## Six-axis laser welding robot arm

**Who needs it and why**
- Metal fabricators who run laser welding cells on two shifts. Their own fitters do the repairs.
- They need a floor-standing arm that carries a laser welding head and a filler wire feeder.

**Performance**
- Reach 1,600 mm to the wrist centre; payload 6 kg, head included.
- Speeds of at least 130°/s at base and shoulder, 200°/s at the elbow, and 150, 240 and 350°/s at the three wrist axes.
- Base turns ±145°. Wrist tilts ±95° with a bare flange, or 80° down and 45° up with the head on.
- Repeatability ±0.1 mm.
- Filler wire up to 15 m/min.

**Size and mass**
- At most 200 kg with feeder and head.
- Foot at most 500 mm square; connectors may stand out on one side.

**Must fit**
- Tool flange to ISO 9409-1-40-4-M6; M16 floor anchors.
- Laser head: 2.4 kg, four M5 threads on 88 × 44 mm.
- Feeder: 2.4 kg, two M6 bolts 56 mm apart.
- Laser fibre of 9 mm, never bent below 150 mm radius while welding, with three 6 mm hoses.
- Separate cabinet: 220 V three-phase for the motors, 24 V or less for the rest.

**Environment and repair**
- Indoors, in weld fume, metal dust and spatter.
- Running into an end stop of the base, shoulder or elbow at full drive torque must spare the main structure.
- Any motor can be changed without parting a joint.
- The main cables can be changed with the arm standing.
- The zero positions can be restored without measuring instruments.

**Volume and supply**
- 1,200 a year.
- The maker has machining, grinding, sheet-metal, welding, painting and assembly shops. Regular suppliers provide castings, forgings, mouldings, extrusions, heat treatment, plating, electronics and drive parts.

---

**1. Full stretch sets the drives**

The worst static case is the arm held out level with 6 kg at the head. I estimate the upper arm at 22 kg, elbow with feeder 18, forearm 14 and wrist 2.
- Shoulder: (22 × 0.30 + 18 × 0.82 + 14 × 1.19 + 2 × 1.43 + 6 × 1.60) × 9.81 = 495 N m.
- Elbow: (18 × 0.15 + 14 × 0.52 + 2 × 0.76 + 6 × 0.93) × 9.81 = 168 N m.
- Wrist tilt: 6 × 9.81 × 0.20 = 12 N m, plus about 1 N m for the wrist itself.

**2. A raised forearm on a one-sided arm**

Axis 2 stands 195 mm out from axis 1. The upper arm is 670 mm long, the forearm axis lies 190 mm above axis 3, and the wrist centre is 710 mm along it. That gives 195 + 670 + √(710² + 190²) = 1,600 mm. The arm is straight with the elbow 75° up, inside its ±80°.

With axes 3 and 4 in one plane, the roll shaft would run into the elbow's reducer and motor. The rise leaves its bore open from end to end.

A forked upper arm would need a second bearing in line at each joint and would close off the motors' ends. One arm on the right leaves both motors free on the left. The price is twist: about 40 kg × 9.81 × 0.17 m = 67 N m, so the arm is a closed box between its end pockets.

**3. No balancer at the shoulder**

A spring or gas balancer would unload axis 2, but adds pivots or seals to maintain. The joint is rated 600 N m against 495, so I leave it out.

**4. Drives, axis by axis**

- Axis 1: 1.5 kW motor, 121:1 cycloidal reducer; the joint is rated 500 N m. 163°/s needs 3,287 rpm of the 3,500 allowed.
- Axis 2: the same motor and reducer. 149°/s needs 3,005 rpm, where 1.5 kW gives 4.8 N m. Holding takes 495 / 121 = 4.1 N m and lifting about 4.8 at 85% efficiency, so nothing is spare; at the 130°/s asked for it gives 5.5.
- Axis 3: 1 kW, 126:1. 168 / 126 = 1.3 N m before losses. 223°/s needs 4,683 rpm of 5,000, where 1 kW gives 2.0 N m.
- Axes 4 to 6: 200 W each, through belts and strain wave units of 80, 50 and 50:1. They give 47, 25 and 16 N m at 169, 270 and 398°/s.

On axes 1 to 3 the reducers' own main bearings carry the links. Reducer 1 sees the largest tilting load: the stretched arm alone puts about 610 N m on it (62 kg × 1.01 m × 9.81).

**5. Wrist motors halfway back**

Motors at the wrist would thicken the fork just where the head needs room. Motors in the elbow would need two shafts inside the roll axis, filling the bore. I put motors 5 and 6 in the forearm, 252 and 332 mm behind the wrist, with one belt in each cheek. Motor 6 reaches its reducer through a short shaft on axis 5 and a pair of mitre gears, so the controller must add axis 5's angle.

A reducer carries one side of the wrist and a ball bearing the other. The bearing's outer ring floats in an O-ring, so the two do not fight.

**6. Stops that give way**

Axes 1 to 3 meet polyurethane buffers 3° beyond their range.
- Elbow: two soft steel pins. At the joint's 460 N m peak the nearer one, 90 mm from the axis, takes 5.1 kN. With a 10.5 mm lever that is about 160 MPa in its 15 mm neck, or 220 with the arm's weight; soft C45 yields near 300. A harder hit bends the neck, and an M8 thread draws the pin.
- Base: a pressed-in soft pin does the same job. 1,250 N m at 212 mm is 5.9 kN; on a 20.5 mm lever, about 155 MPa in its 20 mm shank.
- Shoulder: a 50 × 26 mm block cast on the arm. 1,500 N m plus 495 of weight, at 126 mm, is 15.8 kN, or about 25 MPa at its root. The arm's wall behind it is 7 mm thick and has to be worked out and tested.

**7. Cables inside, fibre outside**

In the base the cables lie in a rolling fold round the pedestal, which moves half as far as axis 1 turns. Two trunks then run through the upper arm to a junction block in the elbow. The turret, arm and elbow have 42 mm ways and the glands are split, so the trunks go in with their plugs on. Four 5 mm leads coil round the hollow roll shaft and enter it through a sealed slot.

The fibre would bend too tightly inside. It runs outside through two sliding guides with the hoses, then arches to a steel stay that holds it in line with its plug. The feeder sits on the elbow. On the floor its conduit would have to follow every axis; on the forearm it would load axis 4.

**8. Iron below the shoulder, aluminium beyond**

Mass below axis 2 costs that axis nothing, so the base is grey iron and the turret ductile iron. Inside the base a cone ties pedestal to foot, because a flat floor would flex under the tilting load. Beyond axis 2, the upper arm, elbow, forearm and wrist body are A356-T6, with washers under the screw heads that clamp them.

**Making, at 1,200 a year**

- The six link bodies: sand castings, since each needs cores. They carry draft and 3 mm of stock on machined faces. The four aluminium ones go out for heat treatment before any cut.
- Belt, side and two cheek covers: gravity die castings in A356. They are thin, open shells that repeat well from a metal die, with 2 mm on the joint face.
- Shafts, tool flange and stop pins: turned C45. Bearing carrier, caps, driven pulleys of axes 4 and 5, and bracket disc: turned 6061. Liner: turned acetal.
- Bracket web, head plate and wire guide's joints: milled 6061.
- Connector plate, lids, motor plates and fibre stay: laser-cut steel. Battery board for the encoders: etched FR4.
- Bought: motors with brakes and encoders, reducers, belts, 24-tooth pulleys, mitre gears, bearings, seals, connectors, feeder and head.

**Assembly and service**

1. Bolt reducer 1 under the turret, lower both onto the base and screw the carrier from below.
2. Fit reducer 2, then motors 1 and 2 from their open wells.
3. Bolt on the upper arm through its lower pocket.
4. Build the elbow on the bench with reducers 3 and 4, then bolt it to the arm and add motor 3.
5. Bolt on the forearm with a long driver while its fork is empty.
6. Fit reducer 5, the wrist, reducer 6 and the cross shaft; read the mitre gears' backlash through the wrist's port and change their shims to suit.
7. Fit motors 5 and 6 on slotted plates, tension the belts, lay the cables and close the covers.
8. Mount the bracket, set each zero with one 4 mm pin through two reamed holes, then add head and feeder.

**Check against the brief**

- Reach: met, 1,600 mm.
- Payload 6 kg: the drives hold it at full stretch. Casting stiffness and the tilting load on reducer 1's bearings are to be tested, the load first against its maker's limit.
- Speeds: met on motor speed, 163, 149, 223, 169, 270 and 398°/s. Axis 2's heating at full stretch is to be tested.
- Base and wrist range: met bare, ±165° and ±110°, and 90° down with the head. Upward the controller allows 55° with the head, but beyond 20° fibre and conduit bend tighter than laid out and programs must keep out, so the 45° asked for is missed. Before release both arches from elbow to head must be laid anew to keep their radii up to 45°, which may cost free room above the arm.
- Repeatability: to be tested.
- Wire speed: met, 15 m/min from the 30 mm rolls at 159 rpm.
- Mass: met, about 172 kg. Foot: met, about 405 mm across its rounded corners.
- Flange, floor, head, feeder and supply interfaces: met, with M6 on a 40 mm circle, 18 mm holes for M16, M5 on 88 × 44 mm, M6 at 56 mm, 220 V and 24 V.
- Fibre radius: laid out for 200 mm, 180 at the end of elbow travel; to be tested.
- Fume, dust and spatter: the drives have seals, O-rings and gasketed covers, but the cable ways in turret and upper arm are open. They need split seals and the outside lines a spatter sleeve, not in the model yet; to be tested.
- Two-shift life: not shown; reducers, belts and flexing cables need a life sum for the duty cycle.
- End stops: by these sums the base pin, the elbow pins and the shoulder block bear the drives' peak torque; the castings behind them and a full-speed hit are to be tested.
- Motor change: met, with the arm propped first, since each brake leaves with its motor; motors 1 to 3 draw out of their open seats, motor 4 comes off its bracket once the belt cover is off, and 5 and 6 come out under the cheek covers.
- Cable change: to be tried on the first arm.
- Zero setting: met, by pin; axis 6 needs the head's bracket on.

Weak spots that stay open:
- Axes 4 to 6 have no buffered stops and rely on the controller; safe limits there, or hard stops, are still to be settled.
- Fibre and conduit also bend tighter with axis 6 beyond 90° while axis 4 or 5 is near its end, which programs must avoid until the arches are laid anew.
- The bracket disc has only 2.5 mm under its M5 heads; it must be worked out at full preload, or made thicker.

design.py (build123d, millimetres) builds the pieces and their assembly, and ends with product, the parts list, where each made piece names the folder of its shop programs. Its other words: bodies: what moves as one, the first standing still; joins: how the copies of a body hold; joints: a tree, each at 0 in the pose drawn; flexible: thin and springy; couples: gears, screws, belts and cables; cables: drawn only; order: each copy with the way it comes from, and how far; show: about six seconds of the product at work; stands: false if it is held, hung or bolted down; mounted: what a wall, door or bench holds; in_place: wound, tied or threaded where it sits; yearly: how many are made in a year; spec: the ratings, loads, sizes and flows of such a product; drives: what moves each axis; tools: tool points with their payload; unit: two parts of one bought reducer or screw. Part 1 of 5:

FILE: design.py
"""Six-axis laser welding arm, 6 kg, 1600 mm reach, with wire feeder and laser head."""

import math
from bisect import bisect
from functools import cache
from itertools import accumulate
from types import SimpleNamespace as Sizes

from build123d import *


# In each link's own frame x is forward, y to the robot's left and z up.


def top(x, y, z):
    return Plane((x, y, z), (1, 0, 0), (0, 0, 1))


def under(x, y, z):
    return Plane((x, y, z), (1, 0, 0), (0, 0, -1))


def left(x, y, z):
    return Plane((x, y, z), (1, 0, 0), (0, 1, 0))


def right(x, y, z):
    return Plane((x, y, z), (1, 0, 0), (0, -1, 0))


def front(x, y, z):
    return Plane((x, y, z), (0, 1, 0), (1, 0, 0))


def rear(x, y, z):
    return Plane((x, y, z), (0, 1, 0), (-1, 0, 0))


def back_of(plane, height=0):
    """The face at that height above the plane, looking the other way."""
    return Plane(plane.origin + plane.z_dir * height, plane.x_dir, -plane.z_dir)


def ring(plane, pcd, count, start=0):
    """The mouths of a circle of holes."""
    return [plane.location * Rot(0, 0, start + 360 * k / count) * Pos(pcd / 2, 0, 0) for k in range(count)]


def spots(plane, points):
    """The mouths of holes at the plane's own coordinates."""
    return [plane.location * Pos(u, v, 0) for u, v in points]


def polar(radius, angle):
    return radius * math.cos(math.radians(angle)), radius * math.sin(math.radians(angle))


def radial(plane, radius, angle, height=0):
    """The face on a round about the plane's normal that looks outward; its x runs along that normal."""
    return Plane(plane.location * Plane((*polar(radius, angle), height), (0, 0, 1), (*polar(1, angle), 0)).location)


# ---- Axes
SHOULDER_OUT, SHOULDER_UP = 195, 445  # axis 2 from axis 1 and from the floor
ARM = 670  # axis 2 to axis 3
RISE = 190  # axis 3 to axis 4
FOREARM = 710  # axis 3 to the wrist centre, along axis 4
FLANGE = 105  # wrist centre to the tool flange
WAIST_AT, SHOULDER_AT, ELBOW_AT, BEND_AT = 94, -22, 47, 20
WAIST_RANGE, SHOULDER_RANGE, ELBOW_RANGE = (-165, 165), (-70, 100), (-80, 80)
ROLL_RANGE, BEND_RANGE, TWIST_RANGE = (-150, 150), (-110, 110), (-360, 360)
# Those are the arm's ranges. With this head on, the controller's tool zone holds the wrist to these: fibre stay and nozzle keep 10 from the forearm, and the lines aren't wound up
HEAD_ZONE = {"bend": (-55, 90), "twist": (-180, 180)}
TOOL_TILT = 45  # the head stands upright when axis 6 points down by this
OVERRUN = 3  # axes 1 to 3 meet their buffers so far beyond these ranges

# ---- Shop sizes
# Screws are class 12.9 and set with thread locker; on the aluminium links and the head's bracket they are tightened as class 8.8. Covers close on liquid gasket.
LINK_TEMPER = "T6"  # upper arm, elbow, forearm and wrist body go out to the heat treater before any cut: 540 C, water quench, aged at 155 C; proof stress 180 MPa
STOCK = 3  # left on the machined faces of sand castings
DIE_STOCK = 2  # and of die castings
LEAD = 0.5  # lead-in chamfer of bores and spigots
PILOT_PLAY, WIDE_PLAY = 0.03, 0.12  # comes off each spigot; off those of 100 and more
TIGHT, SNUG, H7 = 0.02, 0.006, 0.015  # interference of dowels and bearing seats; of a 15 k5 journal; play of a ring that floats
PITCH = {3: 0.5, 4: 0.7, 5: 0.8, 6: 1, 8: 1.25, 10: 1.5, 12: 1.75, 16: 2}
CLEAR = {3: 3.4, 4: 4.5, 5: 5.5, 6: 6.6, 8: 9, 10: 11, 16: 18}
HEAD = {3: 5.5, 4: 7, 5: 8.5, 6: 10, 8: 13, 10: 16, 16: 24}  # ISO 4762
SOCKET = {3: 2.5, 4: 3, 5: 4, 6: 5, 8: 6, 10: 8, 16: 14}
COUNTERBORE = {3: 6, 4: 8, 5: 10, 6: 11, 8: 15, 10: 18}
WASHER = {4: (4.3, 9, 0.8), 5: (5.3, 10, 1), 8: (8.4, 16, 1.6), 10: (10.5, 20, 2)}  # ISO 7089, 300 HV, under the heads that hold an aluminium link
SLOT_WASHER = (5.3, 15, 2)  # DIN 7349, under the heads that clamp on a slot
SLIP, DOWEL = 0.01, Sizes(d=4, long=10, out=4)  # play of a dowel in the hole that it slides into; the small dowels, and how far they stand out
# Each axis has a reamed hole on either side of its joint. At zero the two lie in line, and one ground pin passes the long one into the other.
ZERO_PIN, ZERO_DEEP, ZERO_EAR = 4, 8, 14  # the pin; the depth of the short holes; the width of the ears that hold them
REAM_STOCK = 0.2
CORD, GROOVE = 2, (2.7, 1.55)  # O-rings and their grooves, wide and deep

# ---- Bought drives; heights count from a motor's flange, a cycloidal output face, a strain wave seat
BIG_MOTOR = Sizes(flange=130, corner=24, foot=12, spigot=(110, 5), pcd=145, screw=8, body=112, across=128, cap=(90, 154), length=189, shaft=(22, 55), key=(6, 32),
                  rotor=56, stack=(30, 105), plugs=(87, 175), seal=118, seat=25)
MID_MOTOR = Sizes(flange=80, corner=11, foot=8, spigot=(70, 3), pcd=90, screw=5, body=72, across=80, cap=(None, 96), length=121, shaft=(19, 35), key=(6, 22),
                  rotor=40, stack=(18, 66), plugs=(68, 108), seal=74, seat=9)
SMALL_MOTOR = Sizes(flange=60, corner=6, foot=7, spigot=(50, 3), pcd=70, screw=5, body=54, across=62, cap=(None, 76), length=108, shaft=(14, 30), key=(5, 18),
                    rotor=26, stack=(16, 50), seal=None)
END_SOCKET, END_SOCKETS = (16, 14, 9), (-9, 9)  # on a small motor's rear face, for power and for encoder and brake; they open toward +x
BIG_RV = Sizes(carrier=140, length=70, case=160, flange=(190, 16), seat=36, pcd=175, count=16, screw=8, out_pcd=112, out_count=12, out_start=15, out_screw=10,
               motor=90, hub=40, ratio=121, drain=28, drain_way=14, dowel=(8, 16))
SMALL_RV = Sizes(carrier=100, length=60, case=116, flange=(140, 13), seat=30, pcd=128, count=12, screw=6, out_pcd=78, out_count=9, out_start=0, out_screw=8,
                 motor=78, hub=34, ratio=126, drain=24, drain_way=12, dowel=(6, 12))
ROLL_WAVE = Sizes(flange=(115, 9), pcd=102, count=12, screw=4, body=90, depth=27.5, out=(76, 21), out_pcd=64, out_count=12, out_screw=4, thread=6, shaft=35, bore=29,
                  hub=42, hub_pcd=35.5, end=33.5, ratio=80)
BEND_WAVE = Sizes(flange=(95, 8), pcd=84, count=12, screw=3, body=74, depth=25.5, out=(62, 19), out_pcd=46, out_count=8, out_screw=4, thread=6, shaft=26, bore=21,
                  hub=34, hub_pcd=27.5, end=31.5, ratio=50)
TWIST_WAVE = Sizes(flange=(79, 8), pcd=71, count=12, screw=3, body=62, depth=18, out=(52, 18), out_pcd=40, out_count=8, out_screw=3, thread=4.5, shaft=16, bore=0,
                   end=58, ratio=50)
INPUT_SCREWS, INPUT_THREAD = 6, 4.5  # the hollow strain wave units' input, M3
INPUT_BEARING = 4  # the section of the sealed ball bearing in a strain wave unit's back, which carries its input shaft
MOTOR_THREAD = 10  # blind, so that no grease gets past the O-rings of motors 1 to 3
PINION, PINION_END = 20, 10  # the cycloidal units' input gears: diameter, height of the tip
MOTORS, CYCLOIDS = {"big": BIG_MOTOR, "mid": MID_MOTOR, "small": SMALL_MOTOR}, {"big": BIG_RV, "mid": SMALL_RV}
WAVES = {"roll": ROLL_WAVE, "bend": BEND_WAVE, "twist": TWIST_WAVE}
ENCODER, GEAR_SINK = (36, 18), 7
SEAM, CAP_FLUTES = 0.6, (8, 12, 3)  # the joints in bought housings; round an encoder's cap: count, diameter, deep
RV_RECESS, WAVE_RECESS, RV_PILOT = 4, 2, 20  # how deep an output sits in its link, and a cycloidal case in its bore
RELIEF, RELIEF_DEEP, TOOLING = 30, 2, 9  # the cast hollow inside a carrier's screws is so much smaller than their circle; holes for the fixtures' studs

# ---- Belts, HTD 5M, 9 wide
BELT_PITCH, BELT_WIDE, BELT_BACK, BELT_LAND = 5, 9, 1.2, 0.57
SMALL_TEETH, BIG_TEETH = 24, 32
TOOTH_GAP = Sizes(deep=2.2, root=1.6, flank=6, corner=0.5)  # the pulleys' HTD 5M groove: depth, radius of the floor, angle of the sides, radius at the rim
BELT_TOOTH = [(0.6, 1.95), (1.3, 1.3), (1.52, 0.35), (1.95, 0)]  # half a tooth, 3.05 wide, with its root fillet: along the belt, below the land
PULLEY_HUB, PULLEY_FACE, PULLEY_FLANGE = (27, 8), 11, (42, 1.5)
BELT_OUT = 25  # a motor's flange to the middle of its belt
PULLEY_MIDDLE = PULLEY_HUB[1] + PULLEY_FLANGE[1] + PULLEY_FACE / 2
WHEEL_WIDE, WHEEL_PILOT = 12, 3.5  # the driven pulleys have no outer flange, so their belts slip on from the side


def pitch_radius(teeth):
    return teeth * BELT_PITCH / (2 * math.pi)


def belt_run(driven, teeth):
    """A belt of so many teeth from a motor's pulley to the driven one."""
    r1, r2 = pitch_radius(driven), pitch_radius(SMALL_TEETH)
    b = teeth * BELT_PITCH - math.pi * (r1 + r2)
    centres = (b + math.sqrt(b * b - 8 * (r1 - r2) ** 2)) / 4
    return Sizes(teeth=teeth, r1=r1, r2=r2, centres=centres, slant=math.asin((r1 - r2) / centres))


ROLL_BELT, BEND_BELT, TWIST_BELT = belt_run(BIG_TEETH, 75), belt_run(BIG_TEETH, 133), belt_run(SMALL_TEETH, 160)

# ---- Base; its connector box points along +y
FOOT_CORNER, FOOT_SIDE, FOOT_THICK = (213, 54), (191, 70, 250), 20  # reach and radius of a corner; of a hollow side
FOOT_RELIEF = 170  # width of the clear ways under the sides
DRUM, DRUM_HIGH, DRUM_WALL = 370, 236, 9
TROUGH_FLOOR, CONE_UNDER = (70, 16), (60, 172, 4)  # a cone leads from pedestal to foot: its heights at both; below it, height, and radius and height of its edge
PEDESTAL, PEDESTAL_BORE, PEDESTAL_UNDER = 156, 138, 208
RV1 = top(0, 0, 231)
JACKS, JACK_SEAT = spots(top(0, 0, FOOT_THICK - 2), [(sx * 175, sy * 125) for sx in (-1, 1) for sy in (-1, 1)]), 28  # M16 levelling screws; they stand on the floor, with their heads 2 clear
ANCHORS = spots(top(0, 0, FOOT_THICK), [(sx * x, sy * y) for x, y in ((163, 160), (125, 172)) for sx in (-1, 1) for sy in (-1, 1)])  # for M16 floor bolts
PINNED, ANCHOR_SEAT = (4, 7), 26  # two of them, across the foot, are reamed 18 H7 for the floor's locating pins; the others are spot-faced
PEDESTAL_HOLES = ring(under(0, 0, PEDESTAL_UNDER), BIG_RV.out_pcd, BIG_RV.out_count, 15)
PEDESTAL_TOOLING, SPOT_FACE = ring(RV1, 50, 4, 45), 22
BOX_TILT = 14.5
MOUTH = Plane((0, 325, 106), (-1, 0, 0), (0, *polar(1, BOX_TILT)))
BOX_SIZE, BOX_OPENING = (188, 122), (164, 98)
BOX_NECK = [(140, 83, 202, 136), (255, 89, 198, 130)]  # y, middle height, wide, high
PLATE_THICK = 4
PLATE_SCREWS = [(u, v) for u in (-80, -28, 80) for v in (-55, 55)]
STOP_RADIUS, STOP_PAD, STOP_RIB = 212, (84, 208), (28, DRUM_HIGH - 6)  # circle of the stop pin; width and height of the pad, and of the rib that backs both buffers
BUFFER = Sizes(d=20, high=24, stud=6, deep=10)
WAIST_BUFFERS = spots(top(0, 0, STOP_PAD[1]), [polar(STOP_RADIUS, 90 + s * 7) for s in (-1, 1)])
PLUG = Sizes(m=8, pitch=1, long=8)  # DIN 906 grease plugs
OUTLET_AT, OUTLET = (18, 42), Sizes(m=10, pitch=1, long=8, hex=14, high=5, hose=6, rib=18, way=90)  # grease outlet of axis 1, on the drum: angle and height
DRUM_OUTLET = radial(Plane.XY, DRUM / 2 + 3, *OUTLET_AT)
NIPPLE = Sizes(hex=11, high=4, d=10, end=16)  # leads the grease from carrier 1 into the hose
BASE_CLAMP, EARTH = Plane((0, 90, 100), (0, 0, 1), (0, 1, 0)), left(0, 90, 140)  # on the pedestal, in reach through the connector box
EARTH_LUG = Sizes(hole=5.3, d=9.5, thick=0.8, barrel=4, start=6.5, end=11.3)
SOCKETS, SOCKET_CUT, SOCKET_SCREWS = (-57, 4), (35, 65), (32, 83)  # size 10B bulkhead housings
SOCKET_HOUSING, SOCKET_DEEP = (43, 93, 73, 15, 4), 18  # wide, long, collar, high, foot; the insert behind it
# in the inserts: place, contacts across and along, their pitches, diameter
POWER_MODULES, SIGNAL_MODULES = [(-20, (5, 1), (6, 6), 4), (0, (5, 1), (6, 6), 4), (20, (4, 3), (6, 5), 2.6)], [(0, (6, 7), (5, 7.5), 2.6)]
PORTS = [((62, 30), 20), ((62, -4), 12), ((62, -31), 12)]
BOARD, BOARD_AT, BOARD_HOLES, STANDOFF = (44, 92, 1.6), (57, 0), (36, 84), (4.2, 15)
BOARD_PLUG, CELL_HOLDER, HOLDER_PEGS = (-12, -24), (7, -26), [(-6, 2.75), (6, 49.25)]

# ---- Turret
TURRET_WALL = 8
RIM, RIM_LOW, RIM_HIGH, RIM_CONE = 374, 238, 270, (158, 292)
RV2 = left(SHOULDER_OUT, -78, SHOULDER_UP)
RV1_SEAT, RV2_SEAT = back_of(RV1, BIG_RV.seat), back_of(RV2, BIG_RV.seat)
MOTOR1, MOTOR2 = RV1.offset(BIG_RV.motor), RV2.offset(BIG_RV.motor)
WELL, WELL_FLOOR, WELL_MOUTH, HUB = 180, 172, (194, 400), 204  # the motors' wells; that of motor 1 flares to a diameter and height; the metal round the reducers
BALL = [(104, -72), (116, -42), (120, -16), (121, 0), (117, 22), (108, 43), (94, 62)]  # radius, y
BALL_SKIRT = 193
# height; rear, front; right, left; fullness
NECK = [(284, -162, 162, -160, 160, 2, 0), (310, -150, 180, -144, 146, 2, 0), (340, -132, 222, -120, 128, 2, 0), (372, -108, 258, -102, 112, 2.1, 0),
        (410, -70, 270, -88, 96, 2.2, 0), (450, -18, 270, -76, 82, 2.3, 0), (490, 34, 262, -62, 64, 2.3, 0), (525, 88, 250, -45, 40, 2.2, 0),
        (548, 135, 235, -25, 15, 2, 0)]
LUG, LUG_TURN, LUG_HIGH = (230, 84), 190, (240, 294)  # reach and width; direction; from, to
STOP_LUG = (230, 56, 242, 276)  # reach, wide, from, to
STOP_PIN, STOP_PIN_AT = Sizes(shank=20, long=31, root=22, tip=17, out=29), under(STOP_RADIUS, 0, 244)  # in a crash it bends, and is driven out and renewed
RIBS, RIB_LOW, CLAMP_RIB = (45, 135, 315), 268, -155
LOOP_CLAMP = Plane((*polar(140, CLAMP_RIB), RIB_LOW), (*polar(1, CLAMP_RIB), 0), (0, 0, -1))
EYE, EYE_BOSS, EYE_THREAD = top(SHOULDER_OUT, -4, 569), 32, 23  # for a DIN 580 M12 lifting eye, with its 30 collar and 20.5 shank
RIM_BOSSES, RIM_EYE = [left(-35, 189, 254), right(32, -189, 254)], left(28, 191, 256)  # for cable clips
RIM_CLAMP, CLAMP_PAD = Plane((0, -234, 270), (0, 0, 1), (0, -1, 0)), (60, 40)
SADDLE = Sizes(bore=26, span=44, long=56, wide=14, thick=3, screw=5)
INSERT = Sizes(apart=12, squeeze=0.3)  # the rubber in a saddle
# the holes in each kind of insert, from its middle: across, up, diameter
TRUNK_BUNDLE = [(-INSERT.apart / 2, 0, 11), (INSERT.apart / 2, 0, 10)]
FOLD_BUNDLE = [(6.4, -6.4, 11), (-6.9, -6.9, 10), (-1.5, 7.8, 8), (6.8, 4.1, 8), (-0.8, -0.2, 6), (-8.3, 2.6, 6)]
DRESS_BUNDLE = [(-6, 0, 5), (6, 1, 9)]  # the head's lead, which is gripped; the filler wire's conduit, which slides
LINE_CLAMP = Sizes(span=28, long=42, high=32, wide=14, screw=5, thread=10, slide=1)  # for fibre and hoses; a guide's holes are wider by slide
FIBRE, HOSES = (0, 23, 9), [(-5, 12.5, 6), (5, 12.5, 6), (0, 5.5, 6)]  # its holes: across, above its seat, diameter; gas, and water in and out
CASE1_HOLES, CASE2_HOLES = (ring(seat, BIG_RV.pcd, BIG_RV.count, 11.25) for seat in (RV1_SEAT, RV2_SEAT))
MOTOR1_HOLES, MOTOR2_HOLES = (ring(seat, BIG_MOTOR.pcd, 4, 45) for seat in (MOTOR1, MOTOR2))
GREASE1, GREASE2 = ring(MOTOR1.offset(STOCK), 142, 4, 90), ring(MOTOR2.offset(STOCK), 142, 4)  # inlets and vents; they take the fixture's studs first
STOP2_RADIUS, ARM_STOP = 128, (15, 50, 26, -84)  # the block on the upper arm: angle from the arm; wide, high; y of its face
# It meets a buffer on either of two horns of the ball; their faces, with x outward
SHOULDER_BUFFERS = [Plane(Pos(SHOULDER_OUT, 0, SHOULDER_UP) * Rot(0, ARM_STOP[0] + limit + s * OVERRUN, 0)
                          * Plane((s * (ARM_STOP[1] / 2 + 1 + BUFFER.high), -98, STOP2_RADIUS - 2), (0, 0, 1), (-s, 0, 0)).location)
                    for s, limit in zip((-1, 1), SHOULDER_RANGE)]
HORN = [(-111, 13, 20), (-84, 13, 24), (-30, -26, 34)]  # y; how far it reaches out past the buffer's middle, and how thick it is there
HORN_ROOT = (-46, 46)  # its inner edge, and its thickness there
WAIST_ZERO_AT = (-205, -6)  # from above, through the turret's lug into the base's rib
WAIST_ZERO = Sizes(way=top(*WAIST_ZERO_AT, LUG_HIGH[1]), turret=under(*WAIST_ZERO_AT, LUG_HIGH[0]), guide=20, base=top(WAIST_ZERO_AT[1], -WAIST_ZERO_AT[0], STOP_RIB[1]))
SHOULDER_LUG = right(SHOULDER_OUT, -96, SHOULDER_UP - 108), (18, 28)  # under the ball; the pin goes up through it into the arm's boss
SHOULDER_ZERO = Sizes(turret=under(SHOULDER_OUT, -86, SHOULDER_UP - 122), guide=20, arm=under(0, -86, -95.5))
WELL_WAYS = [(Plane((*polar(WELL / 2, -68), 345), (0, 0, 1), (*polar(1, -68), 0)), 34, 18), (under(SHOULDER_OUT - 45, 40, 368), 34, 34)]  # for the leads of motors 1 and 2: mouth, diameter, reach
HARNESS_EXIT = Plane((-72, -135, 296), (-0.2, 0.5, 0.9), (0.3, -0.78, 0.5))
TRUNK_WAY = 42  # in turret, upper arm and elbow; a trunk's plug, 35.5 across its corners, passes beside the other trunk

# ---- Upper arm; axis 2 at the origin, z along the arm
ARM_WALL, ARM_PARTING, ARM_INNER = 7, 135, 115
ARM_PLANE = Plane((0, 0, 0), (0, 0, 1), (0, -1, 0))
# along the arm; front, rear; the outer face
ARM_ROWS = [(x, -f, r, ARM_INNER + lift, out, (4, 6), ARM_PARTING) for x, f, r, lift, out in [
    (-100, 8, 8, 10, 150), (-97, 25, 25, 3, 163), (-87, 50, 50, 0, 178), (-65, 76, 76, 0, 195), (-35, 94, 94, 0, 210), (0, 100, 100, 0, 222), (60, 81, 108, 0, 234),
    (130, 51, 112, 0, 238),
    (250, 25, 114, 0, 229), (350, 16, 110, 0, 220), (450, 16, 100, 0, 209), (550, 27, 89, 0, 198), (600, 47, 83, 0, 192), (640, 69, 79, 0, 185),
    (670, 76, 76, 0, 178), (700, 70, 70, 0, 170), (725, 53, 53, 0, 161), (740, 30, 30, 3, 153), (746, 8, 8, 10, 146)]]
ARM_CREASE = [(75, 625), (20, 545), (-30, 450), (-72, 340), (-112, 200)]
RV3 = left(0, -72, 0)  # in the elbow's frame
LOWER = Sizes(rv=BIG_RV, z=0, face=RV2.origin.Y, boss=190, pocket=150, floor=-106, tip=(-28, 105, 28), bar=(-18, 86), shelf=-204, way=(-30, -206, 136), lid=140)
UPPER = Sizes(rv=SMALL_RV, z=ARM, face=RV3.origin.Y, boss=142, pocket=114, floor=-94, tip=(-28, 585, 26), bar=(-21, 603), shelf=-158, way=(-30, -166, 556), lid=104)
LID_THICK, LID_PCD = 1.5, 44
ARM_PADS = [Plane(right(x, y, z).location * Rot(0, 0, turn)) for x, y, z, turn in ((-48, -212, 505, -12), (-42, -242, 196, 15))]  # for the guides of fibre and hoses
ARM_RIVETS, RIVET = [left(x, -ARM_INNER, z) for x, z in ((6, 459), (-23, 452), (6, 287), (-27, 278))], (3, 4.5)  # blind, for drive rivets: diameter, deep
ELBOW_BUFFERS = [left(x, -88, z).location for x, z in ((12, 564), (-62, 605))]  # the rear one stands close to the barrel, so that its lug stays low
ELBOW_PIN = Sizes(shank=20, long=32, collar=2, neck=15, sleeve=24, out=24, puller=(8, 12))  # bears the drive's peak torque; in a crash its neck bends, and it is drawn and renewed
POST, POST_FOOT = 34, -ARM_PARTING  # the pins' bosses, and y of their ends inside the arm
POST_RIB = Sizes(long=64, wide=30, inward=9, face=-96)  # ties both to each other and to the arm's boss
POST_WEBS = [Plane(at * Rot(0, 0, math.degrees(math.atan2(at.position.Z - ARM, -at.position.X))) * Pos(14, 0, -4)) for at in ELBOW_BUFFERS]  # to the arm's boss
ARM_EARTH = Plane((-28, -133, 112), (0, 0, -1), (0, -1, 0))  # in the lower pocket
ELBOW_ZERO_AT, ELBOW_EAR = polar(81.5, -88), (-70, 20)  # the zero pin passes the barrel's lowest pad into an ear of the arm's boss: y of its face, long
ELBOW_ZERO = Sizes(elbow=left(ELBOW_ZERO_AT[0], -36, ELBOW_ZERO_AT[1]), guide=26, arm=left(ELBOW_ZERO_AT[0], ELBOW_EAR[0], ARM + ELBOW_ZERO_AT[1]))

# ---- Elbow housing; axis 3 at the origin
ELBOW_WALL = 7
RV3_SEAT, MOTOR3 = back_of(RV3, SMALL_RV.seat), RV3.offset(SMALL_RV.motor)
BARREL, BARREL_END, BARREL_SKIRT = 153, -66, 142
CUP, CUP_MOUTH = 116, (130, 31)
CASE3_HOLES, MOTOR3_HOLES = ring(RV3_SEAT, SMALL_RV.pcd, SMALL_RV.count, 15), ring(MOTOR3, MID_MOTOR.pcd, 4, 45)
GREASE3 = ring(MOTOR3.offset(STOCK), 98, 2, 90)
# height; rear, front; right, left; fullness
ELBOW_NECK = [(-68, 5, 35, -20, 12, 2.5, 0), (-50, -10, 78, -40, 24, 3, 0), (-20, 0, 123, -48, 30, 3.5, 0), (35, 20, 182, -50, 38, 4, 0),
              (80, 76, 217, -50, 42, 4, 0), (115, 104, 238, -48, 44, 4, 0), (165, 118, 243, -40, 40, 4, 0)]
NECK_PANEL = [(96, 42), (160, 42), (208, 104), (116, 104)]
HOUSING, HOUSING_REAR, HOUSING_NOSE = 144, rear(100, 0, RISE), front(248, 0, RISE)
NOSE, NOSE_FROM = 114, 205
ROLL_BORE, ROLL_SEAT = 117, rear(130, 0, RISE)
ROLL_UNIT = front(ROLL_SEAT.origin.X - ROLL_WAVE.flange[1], 0, RISE)
ROLL_HOLES = ring(ROLL_SEAT, ROLL_WAVE.pcd, ROLL_WAVE.count, 15)
ROLL_BEARING, ROLL_SHOULDER, ROLL_SEAL = (50, 80, 16), 72, (50, 72, 8)
NOSE_CAP, NOSE_PILOT, NOSE_WAY, NOSE_PCD = (112, 14), 1.5, 68, 97
NOSE_SCREWS, NOSE_SINK, NOSE_FLOAT = 8, 5, 0.5  # the outer ring floats so far each way; only the reducer locates the shaft
NOSE_CAP_HOLES, NOSE_SEAT = ring(top(0, 0, NOSE_CAP[1]), NOSE_PCD, NOSE_SCREWS), NOSE_PILOT + ROLL_BEARING[2] + 2 * NOSE_FLOAT
NOSE_HOLES, ROLL_BEARING_AT = ring(HOUSING_NOSE, NOSE_PCD, NOSE_SCREWS), HOUSING_NOSE.offset(NOSE_FLOAT - NOSE_SEAT)
NOSE_RING = ROLL_BEARING_AT.offset(ROLL_BEARING[2] / 2)  # an O-ring in the seat keeps the outer ring from creeping round
MOTOR4 = Plane((110, ROLL_BELT.centres, RISE), (0, -1, 0), (1, 0, 0))
BRACKET_END, BRACKET_HIGH = 160, (86, 76)  # the motor's bracket: reach; height at the housing and at the end
TENSION = 3  # length of the slots
BELT_COVER, BELT_COVER_SEAT, COVER_WALL, COVER_BOSS, LINER_SEAL = 28, 22, 4, (54, 5), (28, 37, 4)
BELT_COVER_SCREWS = [polar(64, a) for a in (105, 180, 255)] + [(68, -35), (68, 35), (152, 0)]
SIDE_BOX, SIDE_SIZE, SIDE_OPENING = right(183, -140, RISE + 2), (122, 122, 30), (102, 102, 40)
SIDE_COVER, SIDE_COVER_SEAT, SIDE_SCREWS = 16, 8, [(u, v) for u in (-45, 45) for v in (-45, 45)]
BOX_DRAFT, GLANDS_AT = 1.2, -100  # of the side box's walls; y of the glands in them
BOX_HALF = SIDE_SIZE[1] / 2 + (GLANDS_AT - SIDE_BOX.origin.Y + STOCK) * math.tan(math.radians(BOX_DRAFT))
GLAND_HOLE = Plane((SIDE_BOX.origin.X, GLANDS_AT, SIDE_BOX.origin.Z - BOX_HALF), (1, 0, 0), (0, *polar(-1, 90 - BOX_DRAFT)))
BOX_GLANDS = [top(x, GLANDS_AT, SIDE_BOX.origin.Z + 65) for x in (160, 205)]
# The glands are split, and close round cables whose plugs have passed the hole
TRUNK_GLAND, LEAD_GLAND = Sizes(flange=(50, 70, 8), span=56, screw=5, d=40, long=8, high=26), Sizes(m=16, pitch=1.5, long=8, hex=20, high=18)
GLAND_SCREWS, GLAND_WALL = ring(GLAND_HOLE, TRUNK_GLAND.span, 2, 90), 17  # the most that their holes pass through
LINE_PAD = Plane(radial(right(SIDE_BOX.origin.X - 31, -108, SIDE_BOX.origin.Z + 31), 38, 145).location * Rot(0, 0, 20))  # on the box's rear top corner, for the clamp of fibre and hoses
FEEDER_BARS, FEEDER_ON, FEEDER_THREAD = (124, 180), RISE + 80, 14
FEEDER_HOLES = [top(x, 12, FEEDER_ON).location for x in FEEDER_BARS]
BARREL_PADS = [(100, 0, 44, 4), (74, 8, 40, 4), (56, -18, 26, 5), (-88, -48, 24, 10)]  # angle, y, long, high
REAR_PAD = radial(left(0, 0, 0), BARREL / 2 + 4, -172, -44)
NECK_PAD = Plane(right(170, -56, 46).location * Rot(0, 0, 43))
# Two lugs strike the upper arm's buffers; their faces, with x outward
STRIKERS = [Plane(Rot(0, math.degrees(math.atan2(at.position.X, at.position.Z - ARM)) - limit - s * OVERRUN, 0)
                  * Plane((-s * ELBOW_PIN.sleeve / 2, 0, math.hypot(at.position.X, at.position.Z - ARM)), (0, 0, 1), (s, 0, 0)).location)
            for at, s, limit in zip(ELBOW_BUFFERS, (1, -1), ELBOW_RANGE[::-1])]
NECK_STRIKER = [(-85, -13, 13, 24, 0), (-40, -15, 15, 28, 0)]  # y; from and to, outward; thick; how far its back drops
BARREL_STRIKER = [(-85, -11, 2, 22, 6), (-67, -11, 2, 28, 9), (-62, -20, 1, 28, 10), (-34, -20, -15, 28, 11)]
ROLL_ZERO_AT, ROLL_EARS = polar(65, -25), (239, 274)  # the pin goes backward through an ear of the forearm into one of the nose: y and z from axis 4; x of the ears
ROLL_ZERO = Sizes(forearm=front(ROLL_EARS[1] + ZERO_EAR / 2, *ROLL_ZERO_AT), guide=ZERO_EAR + 2, elbow=front(ROLL_EARS[0] + ZERO_EAR / 2, ROLL_ZERO_AT[0], RISE + ROLL_ZERO_AT[1]))
JUNCTION_SEAT, JUNCTION_SCREWS = right(SIDE_BOX.origin.X, -68, 207), [(-42, 0), (42, 0)]  # on the side box's floor
JUNCTION = Sizes(wide=60, low=-7, high=21, back=13, front=51, ear=(12, 5), sockets=[(-10, 18, 32), (11, 11, 32)], deep=12)  # sockets: place, wide, long
CUP_WAY = (front(84, 20.5, 14), 19, 26, 7, 42)  # for the leads of motor 3 and their plugs: mouth, wide, high, corner, long
ROLL_WAY = left(161, HOUSING / 2, RISE)  # for the leads of motor 4, behind the coil
GROMMET = Sizes(d=18, long=7, flange=(22, 1.5), lead=5, apart=6.5)  # for a small motor's two leads

# ---- Hollow shaft of axis 4
SHAFT_FROM, SHAFT_TO = ROLL_UNIT.origin.X + ROLL_WAVE.out[1], 288
SHAFT_BORE, SHAFT_FLANGE, SHAFT_STEM, SHAFT_COLLAR = 30, (82, 9), 48, (55, 3, 9)  # the collar: diameter, wide, length of its ramp
SHAFT_SLOT, SLOT_GROMMET = (191, 48, 20), Sizes(squeeze=1, reach=2, lip=1.5)  # way for the wrist's cables: middle, long, wide; its grommet, and the lips on that
SHAFT_SLOT_AT = Plane((0, 0, SHAFT_SLOT[0] - SHAFT_FROM), (0, 0, 1), (0, 1, 0))
SLOT_DIVE, SLOT_LEADS = 55, 10  # four leads pass the grommet aslant, each gripped in a hole of its own: their angle to the axis, their circle
SLOT_WAY = Plane((0, (SHAFT_BORE + SHAFT_STEM) / 4, SHAFT_SLOT[0] + 4 - SHAFT_FROM), (1, 0, 0), (0, *polar(1, 90 + SLOT_DIVE)))
SHAFT_PCD, SHAFT_SCREWS = 40, 8
SHAFT_END_HOLES = ring(top(0, 0, SHAFT_TO - SHAFT_FROM), SHAFT_PCD, SHAFT_SCREWS, 22.5)
SHAFT_DOWEL = Sizes(d=5, long=12, out=5, at=[polar(SHAFT_PCD / 2, a) for a in (0, 135)])  # they carry the forearm's torque, and let it on one way only
LINER = Sizes(d=LINER_SEAL[0], bore=24, collar=(34, 5), end=66)

# ---- Forearm; x as in the elbow, axis 4 along x
FORE_WALL, FORE_SIDE, FORE_FLOOR, FORK = 5, 68, 50, 44  # half widths: cover joint, floor of the belt rooms, the fork's gap
CHEEK = 64
FORE_TOP = [(324, 112), (400, 113), (480, 110), (560, 99), (630, 81)]
FORE_UNDER = [(610, -22), (540, -3), (460, 7), (380, 7), (294, 2)]
FORE_REAR, CHEEK_JOINS = (291, 66), (108, 222)
FORE_START, FORE_SEAT, CHANNEL = 264, 297, 66
# x; top, bottom (as -z); right, left; fullness
FORE_NECK = [(FORE_START - STOCK, -54, 54, -54, 54, 2, 0), (285, -72, 53, -55, 55, 2.2, 0), (316, -102, 51, -58, 58, 2.8, 0), (345, -102, 27, -54, 54, 3, 0),
             (374, -96, -12, -46, 46, 3, 0)]
FORK_FROM, FORK_OPEN = 530, 650
BAY, WINDOW = (314, 518, 39, 107, 38), 66  # the motors' room: x from, to; z from, to; half width
MOTOR_HIGH, MOTOR_SIDE = 72.5, 52
BEND_X, TWIST_X = (FOREARM - math.sqrt(belt.centres**2 - MOTOR_HIGH**2) for belt in (BEND_BELT, TWIST_BELT))
MOTOR5 = Plane((BEND_X, -MOTOR_SIDE, MOTOR_HIGH), (-1, 0, 0), (0, 1, 0))
MOTOR6 = Plane((TWIST_X, MOTOR_SIDE, MOTOR_HIGH), (-1, 0, 0), (0, -1, 0))
MOTOR_PLATE, PLATE_SPAN = (96, 60, 5), 80
PLATE5_HOLES, PLATE6_HOLES = (ring(back_of(motor), PLATE_SPAN, 2) for motor in (MOTOR5, MOTOR6))
BEND_UNIT = left(FOREARM, -43, 0)
BEND_HOLES, BEND_WALL = ring(BEND_UNIT, BEND_WAVE.pcd, BEND_WAVE.count, 15), 12
CARRIER_SEAT, CARRIER_BORE, CARRIER_PCD = left(FOREARM, 56, 0), 100, 108
CARRIER_HOLES = ring(CARRIER_SEAT, CARRIER_PCD, 6, 30)
SHAFT_HOLES = ring(front(FORE_SEAT, 0, 0), SHAFT_PCD, SHAFT_SCREWS, 22.5)
CHEEK_SCREWS = [(316, 94), (522, 97), (645, 67), (635, -22), (470, 15), (312, 12)]
FORE_TOOLING, BUNG = [left(x, FORE_FLOOR, 26).location for x in (345, 410, 560)], (12, 1, 7)  # the plugs that close them: flange, its thickness, long
FORE_WAYS = [left(325, FORE_FLOOR, 26), right(325, -FORE_FLOOR, 26)]  # from the closed end of the channel into the cheeks, for the leads of motors 5 and 6
FORE_WAY_DEEP = 38
BEND_ZERO_AT, BEND_EAR = 68, 62  # the pin goes through an ear of the left cheek into the wrist's side: from axis 5; y of the ear's face
BEND_ZERO = Sizes(forearm=left(FOREARM + BEND_ZERO_AT, BEND_EAR, 0), guide=BEND_EAR - FORK + 1, wrist=left(BEND_ZERO_AT, 41, 0), deep=7)
RIM_BAR, FORK_BAR = (29, 7, 2.5), (624, -38, 36, 10, 46)  # on the left cheek's rim: angle, wide, high; inside the right cheek: x, y, z, wide, long
# y; how far the outline is drawn in along the arm, and round the wrist
COVER_CROWN = [(FORE_SIDE - DIE_STOCK, 0, 0), *[(76 + 16 * v, 32 - 31.5 * u, 9 - 8.5 * u) for u, v in (polar(1, a) for a in range(15, 91, 15))]]
COVER_ROOM = [(FORE_SIDE - DIE_STOCK - 1, 4.5, 4.5), (78, 5.5, 5), (82.5, 10, 7), (86, 19, 10), (87, 33, 12)]
COVER_SEAT, CAP, CAP_BORE, CAP_THICK = 80, 108, 96, 1.5

# ---- Wrist; its centre at the origin, axis 6 along x
WRIST_FACE = right(0, BEND_UNIT.origin.Y + BEND_WAVE.out[1], 0)
WRIST_LEFT, WRIST_HUB, WRIST_ROOM, WRIST_FLOOR = left(0, 40, 0), 82, 58, left(0, -17, 0)
WRIST_PILOT = BEND_WAVE.out[0] + PILOT_PLAY  # on the output of reducer 5
WRIST_RELIEF = [(77, -26), (98, -31)]  # clears reducer 5: diameter, y
CHIN, CHIN_HALF = (43, -35, 56, 30), 24  # the block under the barrel: x and z of its middle, long, high; half its width
WRIST_BEARING, SHAFT_BEARING = (50, 65, 7), (15, 28, 7)
WRIST_BEARING_AT, SHAFT_BEARINGS_AT = 31, (31, 53)
WRIST_RING = left(0, WRIST_BEARING_AT + WRIST_BEARING[2] / 2, 0)  # the outer ring floats in an O-ring, so that it doesn't fight reducer 5 and comes out with its carrier
GEAR_PORT = radial(left(0, 0, 0), WRIST_HUB / 2 - 0.5, -70, 14)  # for grease, and for the dial that reads the mitre gears' backlash
WRIST_HOLES, WRIST_SINK = ring(WRIST_FLOOR, BEND_WAVE.out_pcd, BEND_WAVE.out_count, 22.5), 2
TWIST_UNIT, TWIST_HOUSING, GEAR_WAY = front(72, 0, 0), 82, 36
TWIST_HOLES = ring(TWIST_UNIT, TWIST_WAVE.pcd, TWIST_WAVE.count, 15)
MITRE = Sizes(module=1.5, teeth=20, face=6, back=28, hub=24, bore=10, screw_at=23)  # in grease between sealed bearings
GEAR_SHIM = (10.1, 16, 0.5)  # DIN 988, behind each gear; picked from 0.1 to 1 for a backlash of 0.08 to 0.15 and a contact in the middle of the teeth
GEAR_KEY, GEAR_SHOULDER = Sizes(wide=3, long=10, at=21.5, seat=1.8, hub=1.4), MITRE.back + GEAR_SHIM[2]  # DIN 6885, with the depths of both keyways
CARRIER = Sizes(flange=(116, 6), pilot=10, shoulder=54, way=24)
CROSS_SHAFT = Sizes(collar=18, start=14, end=82, key=(5, 14), key_at=72, seat=3, shim=(21, 2))
TOOL_FACE = front(FLANGE, 0, 0)
TOOL = Sizes(d=50, hub=(57, 7), recess=(25, 4), pcd=40, screw=6, dowel=6)  # ISO 9409-1-40-4-M6
TOOL_THICK, TOOL_SINK = FLANGE - TWIST_UNIT.origin.X - TWIST_WAVE.out[1], 9
# The zero pin of axis 6 goes through the bracket's disc and the reducer's flange, between two screws, deep into the wrist
TWIST_ZERO = Sizes(wrist=Plane(ring(TWIST_UNIT, TWIST_WAVE.pcd, 1, 180)[0]), guide=13)

# ---- Head and bracket; the wrist centre at the origin, z upright
DISC, DISC_SPIGOT, DISC_SINK, DISC_BACK = (80, 8), 3, 5.5, Plane((0, 0, 0), (-1, 0, 0), (0, 0, -1))
WEB_THICK, WEB_FOOT, WEB_SCREWS, WEB_DOWELS = 16, (-28, 16), (-21, 2), (-11.5, 11.5)  # across the disc
WEB_FACE, WEB_END, WEB_END_SCREWS, WEB_END_DOWELS = 116, (-136, -97), (-123, -110), (-132, -101)
WEB_KNEES, WEB_WINDOW = ((106, -94), (88, -135)), (90, -107, 30, 14, -50)  # x, z, long, wide, angle
HEAD_PLATE = (-28, 78, -165, -97, 10)  # y from, to; z from, to; thick
HEAD_SCREWS, HEAD_DOWELS = [(y, z) for y in (-19, 69) for z in (-156, -112)], [(-19, -134), (52, -156)]
DIAMOND = Sizes(head=3.95, land=1, flank=30)  # the head's second pin only clocks it, and is relieved toward the first
DIAMOND_AT = Plane((*HEAD_DOWELS[1], HEAD_PLATE[4]), Vector(HEAD_DOWELS[1]) - Vector(HEAD_DOWELS[0]), (0, 0, 1))
HEAD_GRIP, HEAD_SOCKET = rear(WEB_FACE, 45, -134), under(134, 30, -167)  # the saddle that takes the lines' pull; the socket for the head's lead
BEAM, NOZZLE, TIP = (210, 51), 22, -338
HEAD_BACK = WEB_FACE + HEAD_PLATE[4]
HEAD_BLOCKS = [(HEAD_BACK, 146, -26, 76, -163, -100), (142, 188, -25, 20, -160, -88), (142, 188, 16, 60, -156, -104), (178, 242, -20, 84, -165, -88),
               (187, 233, 27, 75, -208, -165), (192, 236, 23, 67, -32, 6), (176, 204, -8, 24, -88, -76)]  # x, y and z from, to
FIBRE_TUBE, CAMERA_TUBE = (165, -3), (214, 45)
FIBRE_PLUG, FIBRE_MOUTH = Sizes(d=20, long=50, boot=(14, 80), nose=(15, 30)), top(*FIBRE_TUBE, 8)  # QBH; it comes with the fibre
# The stay holds the fibre in line with its socket, so that the plug takes no pull; its x is the head's z, its y counts from the fibre
STAY_THICK = 5
STAY_BACK = Plane((FIBRE_TUBE[0] - FIBRE[1] - STAY_THICK, FIBRE_TUBE[1], 0), (0, 0, 1), (1, 0, 0))
STAY_OUTLINE = [(-99.5, 19, 2), (-86, 19, 6), (-70, 10, 20), (74, 10, 20), (91, 21, 6), (108, 21, 3)]  # one half: x, y, radius
STAY_SCREWS, STAY_GRIP = [(-94, -12), (-94, 12)], Plane((100, 0, STAY_THICK), (0, -1, 0), (0, 0, 1))
# The wire's holder is jointed: a link swings sideways under the collar's tail, the holder tilts on the link, the guide slides in the holder; a screw clamps each
CLAMP_AT, CLAMP_THICK, CLAMP_SLIT, CLAMP_SCREW = -249, 14, 2, 17
LINK, LINK_SWING, LINK_TILT = 10, 22, 32  # its square section; its two pivots, behind the beam
CLAMP_OUTLINE = [(23, 16, 3), (-16, 16, 3), (-16, LINK / 2, 3), (-LINK_SWING - LINK / 2, LINK / 2, 3)]  # one half: x, y, radius
GUIDE, GUIDE_TILT, GUIDE_TIP, GUIDE_END = 8, 28, -84, 54  # as set, the wire meets the beam 15 below the nozzle and 12 beyond the guide's tip
HOLDER = Sizes(reach=15, half=7, lug=6, thick=12)  # guide to pivot; the metal round the guide; the lug beside the link; along the guide
CLAMP_PINCH, CLAMP_PIVOT = left(CLAMP_SCREW, CLAMP_OUTLINE[0][1], 0), under(-LINK_SWING, 0, -CLAMP_THICK / 2)
LINK_AT = right(-LINK_TILT, 0, -(CLAMP_THICK + LINK) / 2)
LINK_SCREW = right(LINK_TILT - LINK_SWING, -LINK / 2, 0)
GUIDE_SEAT = Plane(Pos(LINK_AT.origin) * Rot(0, -GUIDE_TILT, 0) * Pos(-HOLDER.reach, 0, 0))
GUIDE_SCREW, HOLDER_SCREW = (left(x, LINK / 2 + HOLDER.lug, 0) for x in (0, HOLDER.reach))

# ---- Wire feeder; x and y as in the elbow, z from its seat
FEEDER_PLATE, FEEDER_SIDE = [(104, 0), (200, 0), (212, 14), (212, 70), (198, 88), (106, 88), (92, 70), (92, 14)], (-28, 2)
FEEDER_GEARS, FEEDER_WIDE = [(114, 0), (190, 0), (196, 8), (196, 52), (180, 84), (126, 84), (108, 52), (108, 8)], 30
FEEDER_MOTOR, FEEDER_BOLT = (153, 55, 62, 112), 53  # x, z, diameter, y of its end; height of the bolts' seats
FEED_ROLL, FEED_ROLLS = (30, 12, 8), [(123, 37), (180, 37)]
FEED_GEAR, FEED_PINION, FEED_TEETH = 40, 17, (9, 15)  # pitch diameters; from and to behind the face
FEED_MIDDLE = right(sum(x for x, _ in FEED_ROLLS) / 2, FEEDER_SIDE[0], FEED_ROLLS[0][1])
FEEDER_SOCKET, FEEDER_STUDS = right(FEED_MIDDLE.origin.X, FEEDER_SIDE[0] - 3, 11), [(103, 58), (200, 56), (140, 66), (163, 66)]
FEEDER_BACK_SCREWS = [(119, FEEDER_WIDE, 13), (185, FEEDER_WIDE, 13), (105, FEEDER_SIDE[1], 75), (199, FEEDER_SIDE[1], 75)]
KNOB, KNOBS = (16, 22, 6), [(105, 93, 18), (199, 93, -18)]  # x, z, lean


# ---- Forms and features
UP, DOWN = (Align.CENTER, Align.CENTER, Align.MIN), (Align.CENTER, Align.CENTER, Align.MAX)


def section(x, y0, y1, z0, z1, n, mid, slope):
    """The outline across x: y0 to y1 wide at height mid, z0 to z1 high; n is 2 for an ellipse and more for a fuller one. Both halves lean in by the draft."""
    y, half, edges = (y0 + y1) / 2, (y1 - y0) / 2, []
    for high, power in zip((z1 - mid, z0 - mid), n):
        lean = min(slope * abs(high), 0.6 * half)
        turns = [k * math.pi / 400 for k in range(401)]
        rise = [abs(math.sin(t)) ** (2 / power) if 0 < k < 400 else 0 for k, t in enumerate(turns)]
        fine = [Vector(x, y + (half - lean * r) * math.copysign(abs(math.cos(t)) ** (2 / power), math.cos(t)), mid + high * r) for t, r in zip(turns, rise)]
        run = [0, *accumulate((b - a).length for a, b in zip(fine, fine[1:]))]
        marks = [(bisect(run, s := run[-1] * k / 12) - 1, s) for k in range(1, 12)]
        points = [fine[0], *(fine[i] + (fine[i + 1] - fine[i]) * ((s - run[i]) / (run[i + 1] - run[i])) for i, s in marks), fine[-1]]
        ways = [Vector(0, -lean, way * high).normalized() * (run[-1] / 12) for way in (1, -1)]
        edges.append(Edge.make_spline(points, ways, parameters=list(range(13)), scale=False))
    return Wire(edges)


def even(rows, count):
    """Rows at even steps, on curves that pass through the given ones and never overshoot them."""
    flat = [(*r[:5], *(r[5] if isinstance(r[5], tuple) else (r[5], r[5])), r[6]) for r in rows]
    steps = [math.hypot(b[0] - a[0], max(abs(v - u) for u, v in zip(a[1:5], b[1:5]))) for a, b in zip(flat, flat[1:])]
    rates = [[(v - u) / h for u, v in zip(a, b)] for a, b, h in zip(flat, flat[1:], steps)]
    slopes = [rates[0], *([2 * p * q / (p + q) if p * q > 0 else 0 for p, q in zip(a, b)] for a, b in zip(rates, rates[1:])), rates[-1]]
    out = []
    for i in range(count):
        s, k = i * sum(steps) / (count - 1), 0
        while k < len(steps) - 1 and s > steps[k]:
            s, k = s - steps[k], k + 1
        t, h = s / steps[k], steps[k]
        r = [(1 + 2 * t) * (1 - t) ** 2 * a + t * (1 - t) ** 2 * h * p + t * t * (3 - 2 * t) * b + t * t * (t - 1) * h * q
             for a, b, p, q in zip(flat[k], flat[k + 1], slopes[k], slopes[k + 1])]
        out.append((*r[:5], (r[5], r[6]), r[7]))
    return out

def body(rows, at, wall=0, count=14, draft=2):
    """A smooth solid through rows (x, y0, y1, z0, z1, n, mid) in the plane's coordinates; with a wall, the room inside it."""
    if wall:
        near = [(rows[max(k - 1, 0)], rows[min(k + 1, len(rows) - 1)]) for k in range(len(rows))]
        rows = [(r[0], *(r[i] + wall * math.hypot(1, (b[i] - a[i]) / (b[0] - a[0])) * (1 if i % 2 else -1) for i in range(1, 5)), *r[5:])
                for r, (a, b) in zip(rows, near)]
    rows = even(rows, count)
    near = [(rows[max(k - 1, 0)], rows[min(k + 1, count - 1)]) for k in range(count)]
    steep = [min(math.hypot(1, max(abs(b[1] - a[1]), abs(b[2] - a[2])) / (b[0] - a[0])), 4) for a, b in near]
    return Solid.make_loft([at * section(*r, math.tan(math.radians(draft)) * s) for r, s in zip(rows, steep)])


UPRIGHT = Plane((0, 0, 0), (0, 0, 1), (0, 1, 0))  # rows that rise along z, parted at y = 0
LENGTHWISE = left(0, 0, 0)  # rows along x, parted at y = 0


def outline(points):
    """A face with corners (u, v), or (u, v, radius) where they are rounded."""
    with BuildSketch() as shape:
        Polygon(*[p[:2] for p in points], align=None)
        for u, v, radius in (p for p in points if len(p) > 2):
            fillet(shape.vertices().sort_by_distance((u, v, 0))[0], radius)
    return shape.sketch


def turned(points, plane=Plane.XY):
    """The outline (radius, height) revolved about the plane's normal."""
    with BuildPart() as part:
        revolve(Plane.XZ * outline(points), Axis.Z)
    return plane.location * part.part


def pad(plane, wide, high, radius, depth, draft=2):
    """A boss with round corners whose top lies in the plane, widening downward by its draft."""
    grow = depth * math.tan(math.radians(draft))
    with BuildPart() as part:
        for down, more in ((0, 0), (depth, grow)):
            with BuildSketch(plane.offset(-down)):
                RectangleRounded(wide + 2 * more, high + 2 * more, min(radius, wide / 2 - 0.5, high / 2 - 0.5) + more)
        loft()
    return part.part


def boss(plane, d, depth, draft=2, edge=1.5):
    """A round boss whose top lies in the plane."""
    return turned([(0, 0), (d / 2, 0, edge), (d / 2 + depth * math.tan(math.radians(draft)), -depth), (0, -depth)],
                  Plane(plane) if isinstance(plane, Location) else plane)


def rod(plane, d, low, high):
    """A cylinder on the plane's normal."""
    return Solid.make_cylinder(d / 2, high - low, (Plane(plane) if isinstance(plane, Location) else plane).offset(low))


def bore(plane, d, depth, above=STOCK + 1):
    """What a machined bore with a lead-in takes away below the plane."""
    return turned([(0, above), (d / 2 + LEAD, above), (d / 2 + LEAD, 0), (d / 2, -LEAD), (d / 2, -depth), (0, -depth)], plane)


def skim(plane, d, above=STOCK + 2):
    """What facing down to the plane takes away."""
    return rod(plane, d, 0, above)


def drilled(holes, d, depth, above=0):
    return [rod(hole, d, -depth, above) for hole in holes]


def tapped(holes, m, depth):
    """Blind threads, drilled three pitches deeper."""
    core, floor = (m - PITCH[m]) / 2, -depth - 3 * PITCH[m]
    shape = turned([(0, 1), (m / 2, 1), (m / 2, -depth), (core, -depth), (core, floor), (0, floor)])
    return [hole * shape for hole in holes]


def pointed(hole, d, depth):
    """A hole that runs out on a slant, with the drill's point."""
    return turned([(0, 1), (d / 2, 1), (d / 2, -depth), (0, -depth - 0.3 * d)], hole)


def reamed(holes, d, depth):
    """Blind holes for dowels, drilled a little deeper."""
    return drilled(holes, d, depth) + drilled(holes, round(d - REAM_STOCK, 1), depth + 1)


def sunk(holes, m, sink, depth, above=0):
    """Clearance holes with counterbores."""
    shape = turned([(0, above), (COUNTERBORE[m] / 2, above), (COUNTERBORE[m] / 2, -sink), (CLEAR[m] / 2, -sink), (CLEAR[m] / 2, -depth), (0, -depth)])
    return [hole * shape for hole in holes]


def washer_wells(holes, m, sink, depth):
    """Clearance holes whose counterbores take a washer under the head."""
    return drilled(holes, WASHER[m][1] + 1, sink + WASHER[m][2], 1) + drilled(holes, CLEAR[m], depth)


def zero_hole(mouth, depth=ZERO_DEEP):
    return rod(mouth, ZERO_PIN + SLIP, -depth, 2)


def flipped(holes):
    """The same mouths, in the piece on the other side of the joint."""
    return [hole * Rot(180, 0, 0) for hole in holes]


def carrier_dowel(rv, plane):
    """In the link's seat, midway between two screws."""
    return ring(plane, rv.out_pcd, 1, rv.out_start - 180 / rv.out_count)


def carrier_drain(rv, plane):
    return ring(plane, 2 * rv.drain, 1, 90)


def carrier_fittings(rv, plane):
    """What a link's seat has for the carrier's dowel and its grease outlet."""
    return reamed(carrier_dowel(rv, plane), rv.dowel[0] - TIGHT, rv.dowel[1] / 2) + drilled(carrier_drain(rv, plane), rv.drain_way, 30)


def output_dowel(w, plane):
    """Between two screws of a strain wave unit's output."""
    return ring(plane, w.out_pcd, 1, 180)


def horn(face, rows):
    """A lug behind a face whose x points outward; rows are y, and the corners (outward, behind the face) there."""
    return Solid.make_loft([Wire.make_polygon([(p.X, y, p.Z) for p in (face.from_local_coords((u, 0, -v)) for u, v in corners)]) for y, corners in rows], ruled=True)


def screw_wells(holes, depth):
    """Cast pockets for M4 heads, from their seats upward."""
    return [hole * turned([(0, 0), (COUNTERBORE[4] / 2, 0), (COUNTERBORE[4] / 2 + depth * 0.045, depth), (0, depth)]) for hole in holes]


def relief(face, rv):
    """The cast hollow in the middle of a carrier's seat."""
    return boss(back_of(face, -RELIEF_DEEP), rv.out_pcd - RELIEF, RELIEF_DEEP + RV_RECESS + STOCK + 1, 5, 2)


def cut(*tools):
    """Takes solids, or lists of them, from the part that is being built."""
    add([solid for tool in tools for solid in (tool if isinstance(tool, list) else [tool])], mode=Mode.SUBTRACT)


def saddle_holes(plane):
    return ring(plane, SADDLE.span, 2)


def line_holes(plane):
    return ring(plane, LINE_CLAMP.span, 2)


def ear(x, y, z):
    """Round a zero hole along x, on the left of a link."""
    return pad(left(x, y + ZERO_EAR / 2, z), ZERO_EAR, ZERO_EAR, 3, y / 2)


# ---- Base
@cache
def base_skin():
    (corner, round_corner), (side, along, hollow) = FOOT_CORNER, FOOT_SIDE
    quarter = [(side, -along, hollow), (side, along, hollow), (corner, corner, round_corner)]
    foot = [(u * c - v * s, u * s + v * c, r) for c, s in ((1, 0), (0, 1), (-1, 0), (0, -1)) for u, v, r in quarter]
    with BuildPart() as skin:
        extrude(Plane.XY.offset(-STOCK) * outline(foot), FOOT_THICK + STOCK, taper=2)
        add(turned([(0, 5), (DRUM / 2 + 6, 5), (DRUM / 2 + 5.5, FOOT_THICK + 2), (DRUM / 2 + 2, FOOT_THICK + 9, 15), (DRUM / 2 - 2, DRUM_HIGH + STOCK),
                    (0, DRUM_HIGH + STOCK)]))
        for y, z, wide, high in BOX_NECK:  # connector box
            with BuildSketch(Plane((0, y, z), (-1, 0, 0), (0, 1, 0))):
                RectangleRounded(wide, high, 8)
        with BuildSketch(MOUTH):
            RectangleRounded(*BOX_SIZE, 5)
        loft(ruled=True)
        add(pad(top(0, 198, STOP_PAD[1] + STOCK), STOP_PAD[0], 52, 10, 64))
        add(pad(top(0, 204, STOP_RIB[1]), STOP_RIB[0], 48, 4, 30))
    return skin.part


@cache
def base_rooms():
    """The cable trough with the connector box, and the hollow under the pedestal."""
    inner, post, top_z = DRUM / 2 - DRUM_WALL, PEDESTAL / 2, RV1.origin.Z + RV_RECESS + STOCK
    with BuildPart() as trough:
        add(turned([(0, top_z), (post, top_z), (post + 1, TROUGH_FLOOR[0], 10), (inner + 1, TROUGH_FLOOR[1], 6), (inner - 2, DRUM_HIGH + 30), (0, DRUM_HIGH + 30)]))
        add([relief(RV1, BIG_RV), boss(under(0, 0, RV1.origin.Z + STOCK), BIG_RV.carrier - 2 * STOCK, 8, 5)])
        for y, z, wide, high in BOX_NECK:
            with BuildSketch(Plane((0, y - 10 * (y < DRUM / 2), z), (-1, 0, 0), (0, 1, 0))):
                RectangleRounded(wide - 2 * DRUM_WALL, high - 2 * DRUM_WALL, 8)
        for out in (-10, 30):
            with BuildSketch(MOUTH.offset(out)):
                RectangleRounded(*BOX_OPENING, 6)
        loft(ruled=True)
        cut(turned([(post + 21, 0), (inner - 9, 0), *[(r, TROUGH_FLOOR[0] + (TROUGH_FLOOR[1] - TROUGH_FLOOR[0]) * (r - post - 1) / (inner - post) + 0.5)
                                                      for r in (inner - 9, post + 21)]]) & Solid.make_box(DRUM, DRUM, DRUM, Plane((-DRUM / 2, DRUM / 4, 0))))
        cut(pad(BASE_CLAMP.shift_origin(BASE_CLAMP.origin + (0, 0, 3)), 106, SADDLE.wide + 2, 3, 16))
        cut(Rot(0, 0, OUTLET_AT[0]) * pad(top(DRUM / 2 - 45, 0, OUTLET_AT[1] + OUTLET.rib / 2), 90, OUTLET.rib, 3, 40))  # the rib that the grease hose runs in
    with BuildPart() as hollow:
        add(turned([(0, PEDESTAL_UNDER - STOCK), (PEDESTAL_BORE / 2, PEDESTAL_UNDER - STOCK, 3), (PEDESTAL_BORE / 2 + 1.5, CONE_UNDER[0], 10),
                    CONE_UNDER[1:], (CONE_UNDER[1] + 1, -30), (0, -30)]))
        with Locations((0, 0, STOCK)):
            Box(FOOT_RELIEF, 2 * FOOT_CORNER[0], 33, align=DOWN)
            Box(2 * FOOT_CORNER[0], FOOT_RELIEF, 33, align=DOWN)
    return trough.part, hollow.part


def floor_bolts():
    """The spot-faced seats of their heads."""
    return [at * Pos(0, 0, JACKS[0].position.Z - FOOT_THICK) for k, at in enumerate(ANCHORS) if k not in PINNED]


@cache
def make_base():
    with BuildPart() as base:
        add(base_skin())
        cut(*base_rooms())
        cut(skim(under(0, 0, 0), 620), drilled(PEDESTAL_HOLES, SPOT_FACE, 0, STOCK + 2), drilled(PEDESTAL_HOLES, CLEAR[10], 30),
            drilled(PEDESTAL_TOOLING, TOOLING, 30))
        rim = top(0, 0, RV1.origin.Z + RV_RECESS)
        cut(skim(top(0, 0, DRUM_HIGH), DRUM + 10), skim(rim, PEDESTAL + 10), bore(rim, BIG_RV.carrier, RV_RECESS))
        cut(drilled(JACKS, JACK_SEAT, 0, 12), drilled(JACKS, 16, FOOT_THICK), drilled(ANCHORS, CLEAR[16], FOOT_THICK + 1, 2),
            drilled(floor_bolts(), ANCHOR_SEAT, 0, 12))
        cut(carrier_fittings(BIG_RV, RV1), zero_hole(WAIST_ZERO.base), rod(DRUM_OUTLET, OUTLET.m, -OUTLET.long - 2, 0),
            pointed(DRUM_OUTLET, OUTLET.m - OUTLET.pitch, OUTLET.way))
        cut(drilled(WAIST_BUFFERS, SPOT_FACE, 0, STOCK + 1), tapped(WAIST_BUFFERS, BUFFER.stud, BUFFER.deep + 2))
        cut(tapped(spots(MOUTH, PLATE_SCREWS), 4, 8), tapped([*saddle_holes(BASE_CLAMP), EARTH.location], SADDLE.screw, 11))
    return base.part


def socket_holes(plane):
    return spots(plane, [(u + a * SOCKET_SCREWS[0] / 2, b * SOCKET_SCREWS[1] / 2) for u in SOCKETS for a in (-1, 1) for b in (-1, 1)])


def board_holes(plane):
    return spots(plane, [(BOARD_AT[0] + a * BOARD_HOLES[0] / 2, BOARD_AT[1] + b * BOARD_HOLES[1] / 2) for a in (-1, 1) for b in (-1, 1)])


def make_connector_plate():
    face = top(0, 0, PLATE_THICK)
    with BuildPart() as plate:
        with BuildSketch():
            RectangleRounded(*BOX_SIZE, 5)
            with Locations(*[(u, 0) for u in SOCKETS]):
                RectangleRounded(*SOCKET_CUT, 2, mode=Mode.SUBTRACT)
            for at, d in PORTS:
                with Locations(at):
                    Circle(d / 2, mode=Mode.SUBTRACT)
        extrude(amount=PLATE_THICK)
        cut(drilled(spots(face, PLATE_SCREWS), CLEAR[4], PLATE_THICK), drilled(socket_holes(face), 4, PLATE_THICK),
            drilled(board_holes(face), STANDOFF[0], PLATE_THICK))
    return plate.part


def make_battery_board():
    with BuildPart() as board:
        with BuildSketch():
            RectangleRounded(*BOARD[:2], 2)
            with GridLocations(*BOARD_HOLES, 2, 2):
                Circle(1.6, mode=Mode.SUBTRACT)
            with Locations(CELL_HOLDER), Locations(*HOLDER_PEGS):
                Circle(1.3, mode=Mode.SUBTRACT)
        extrude(amount=BOARD[2])
    return board.part
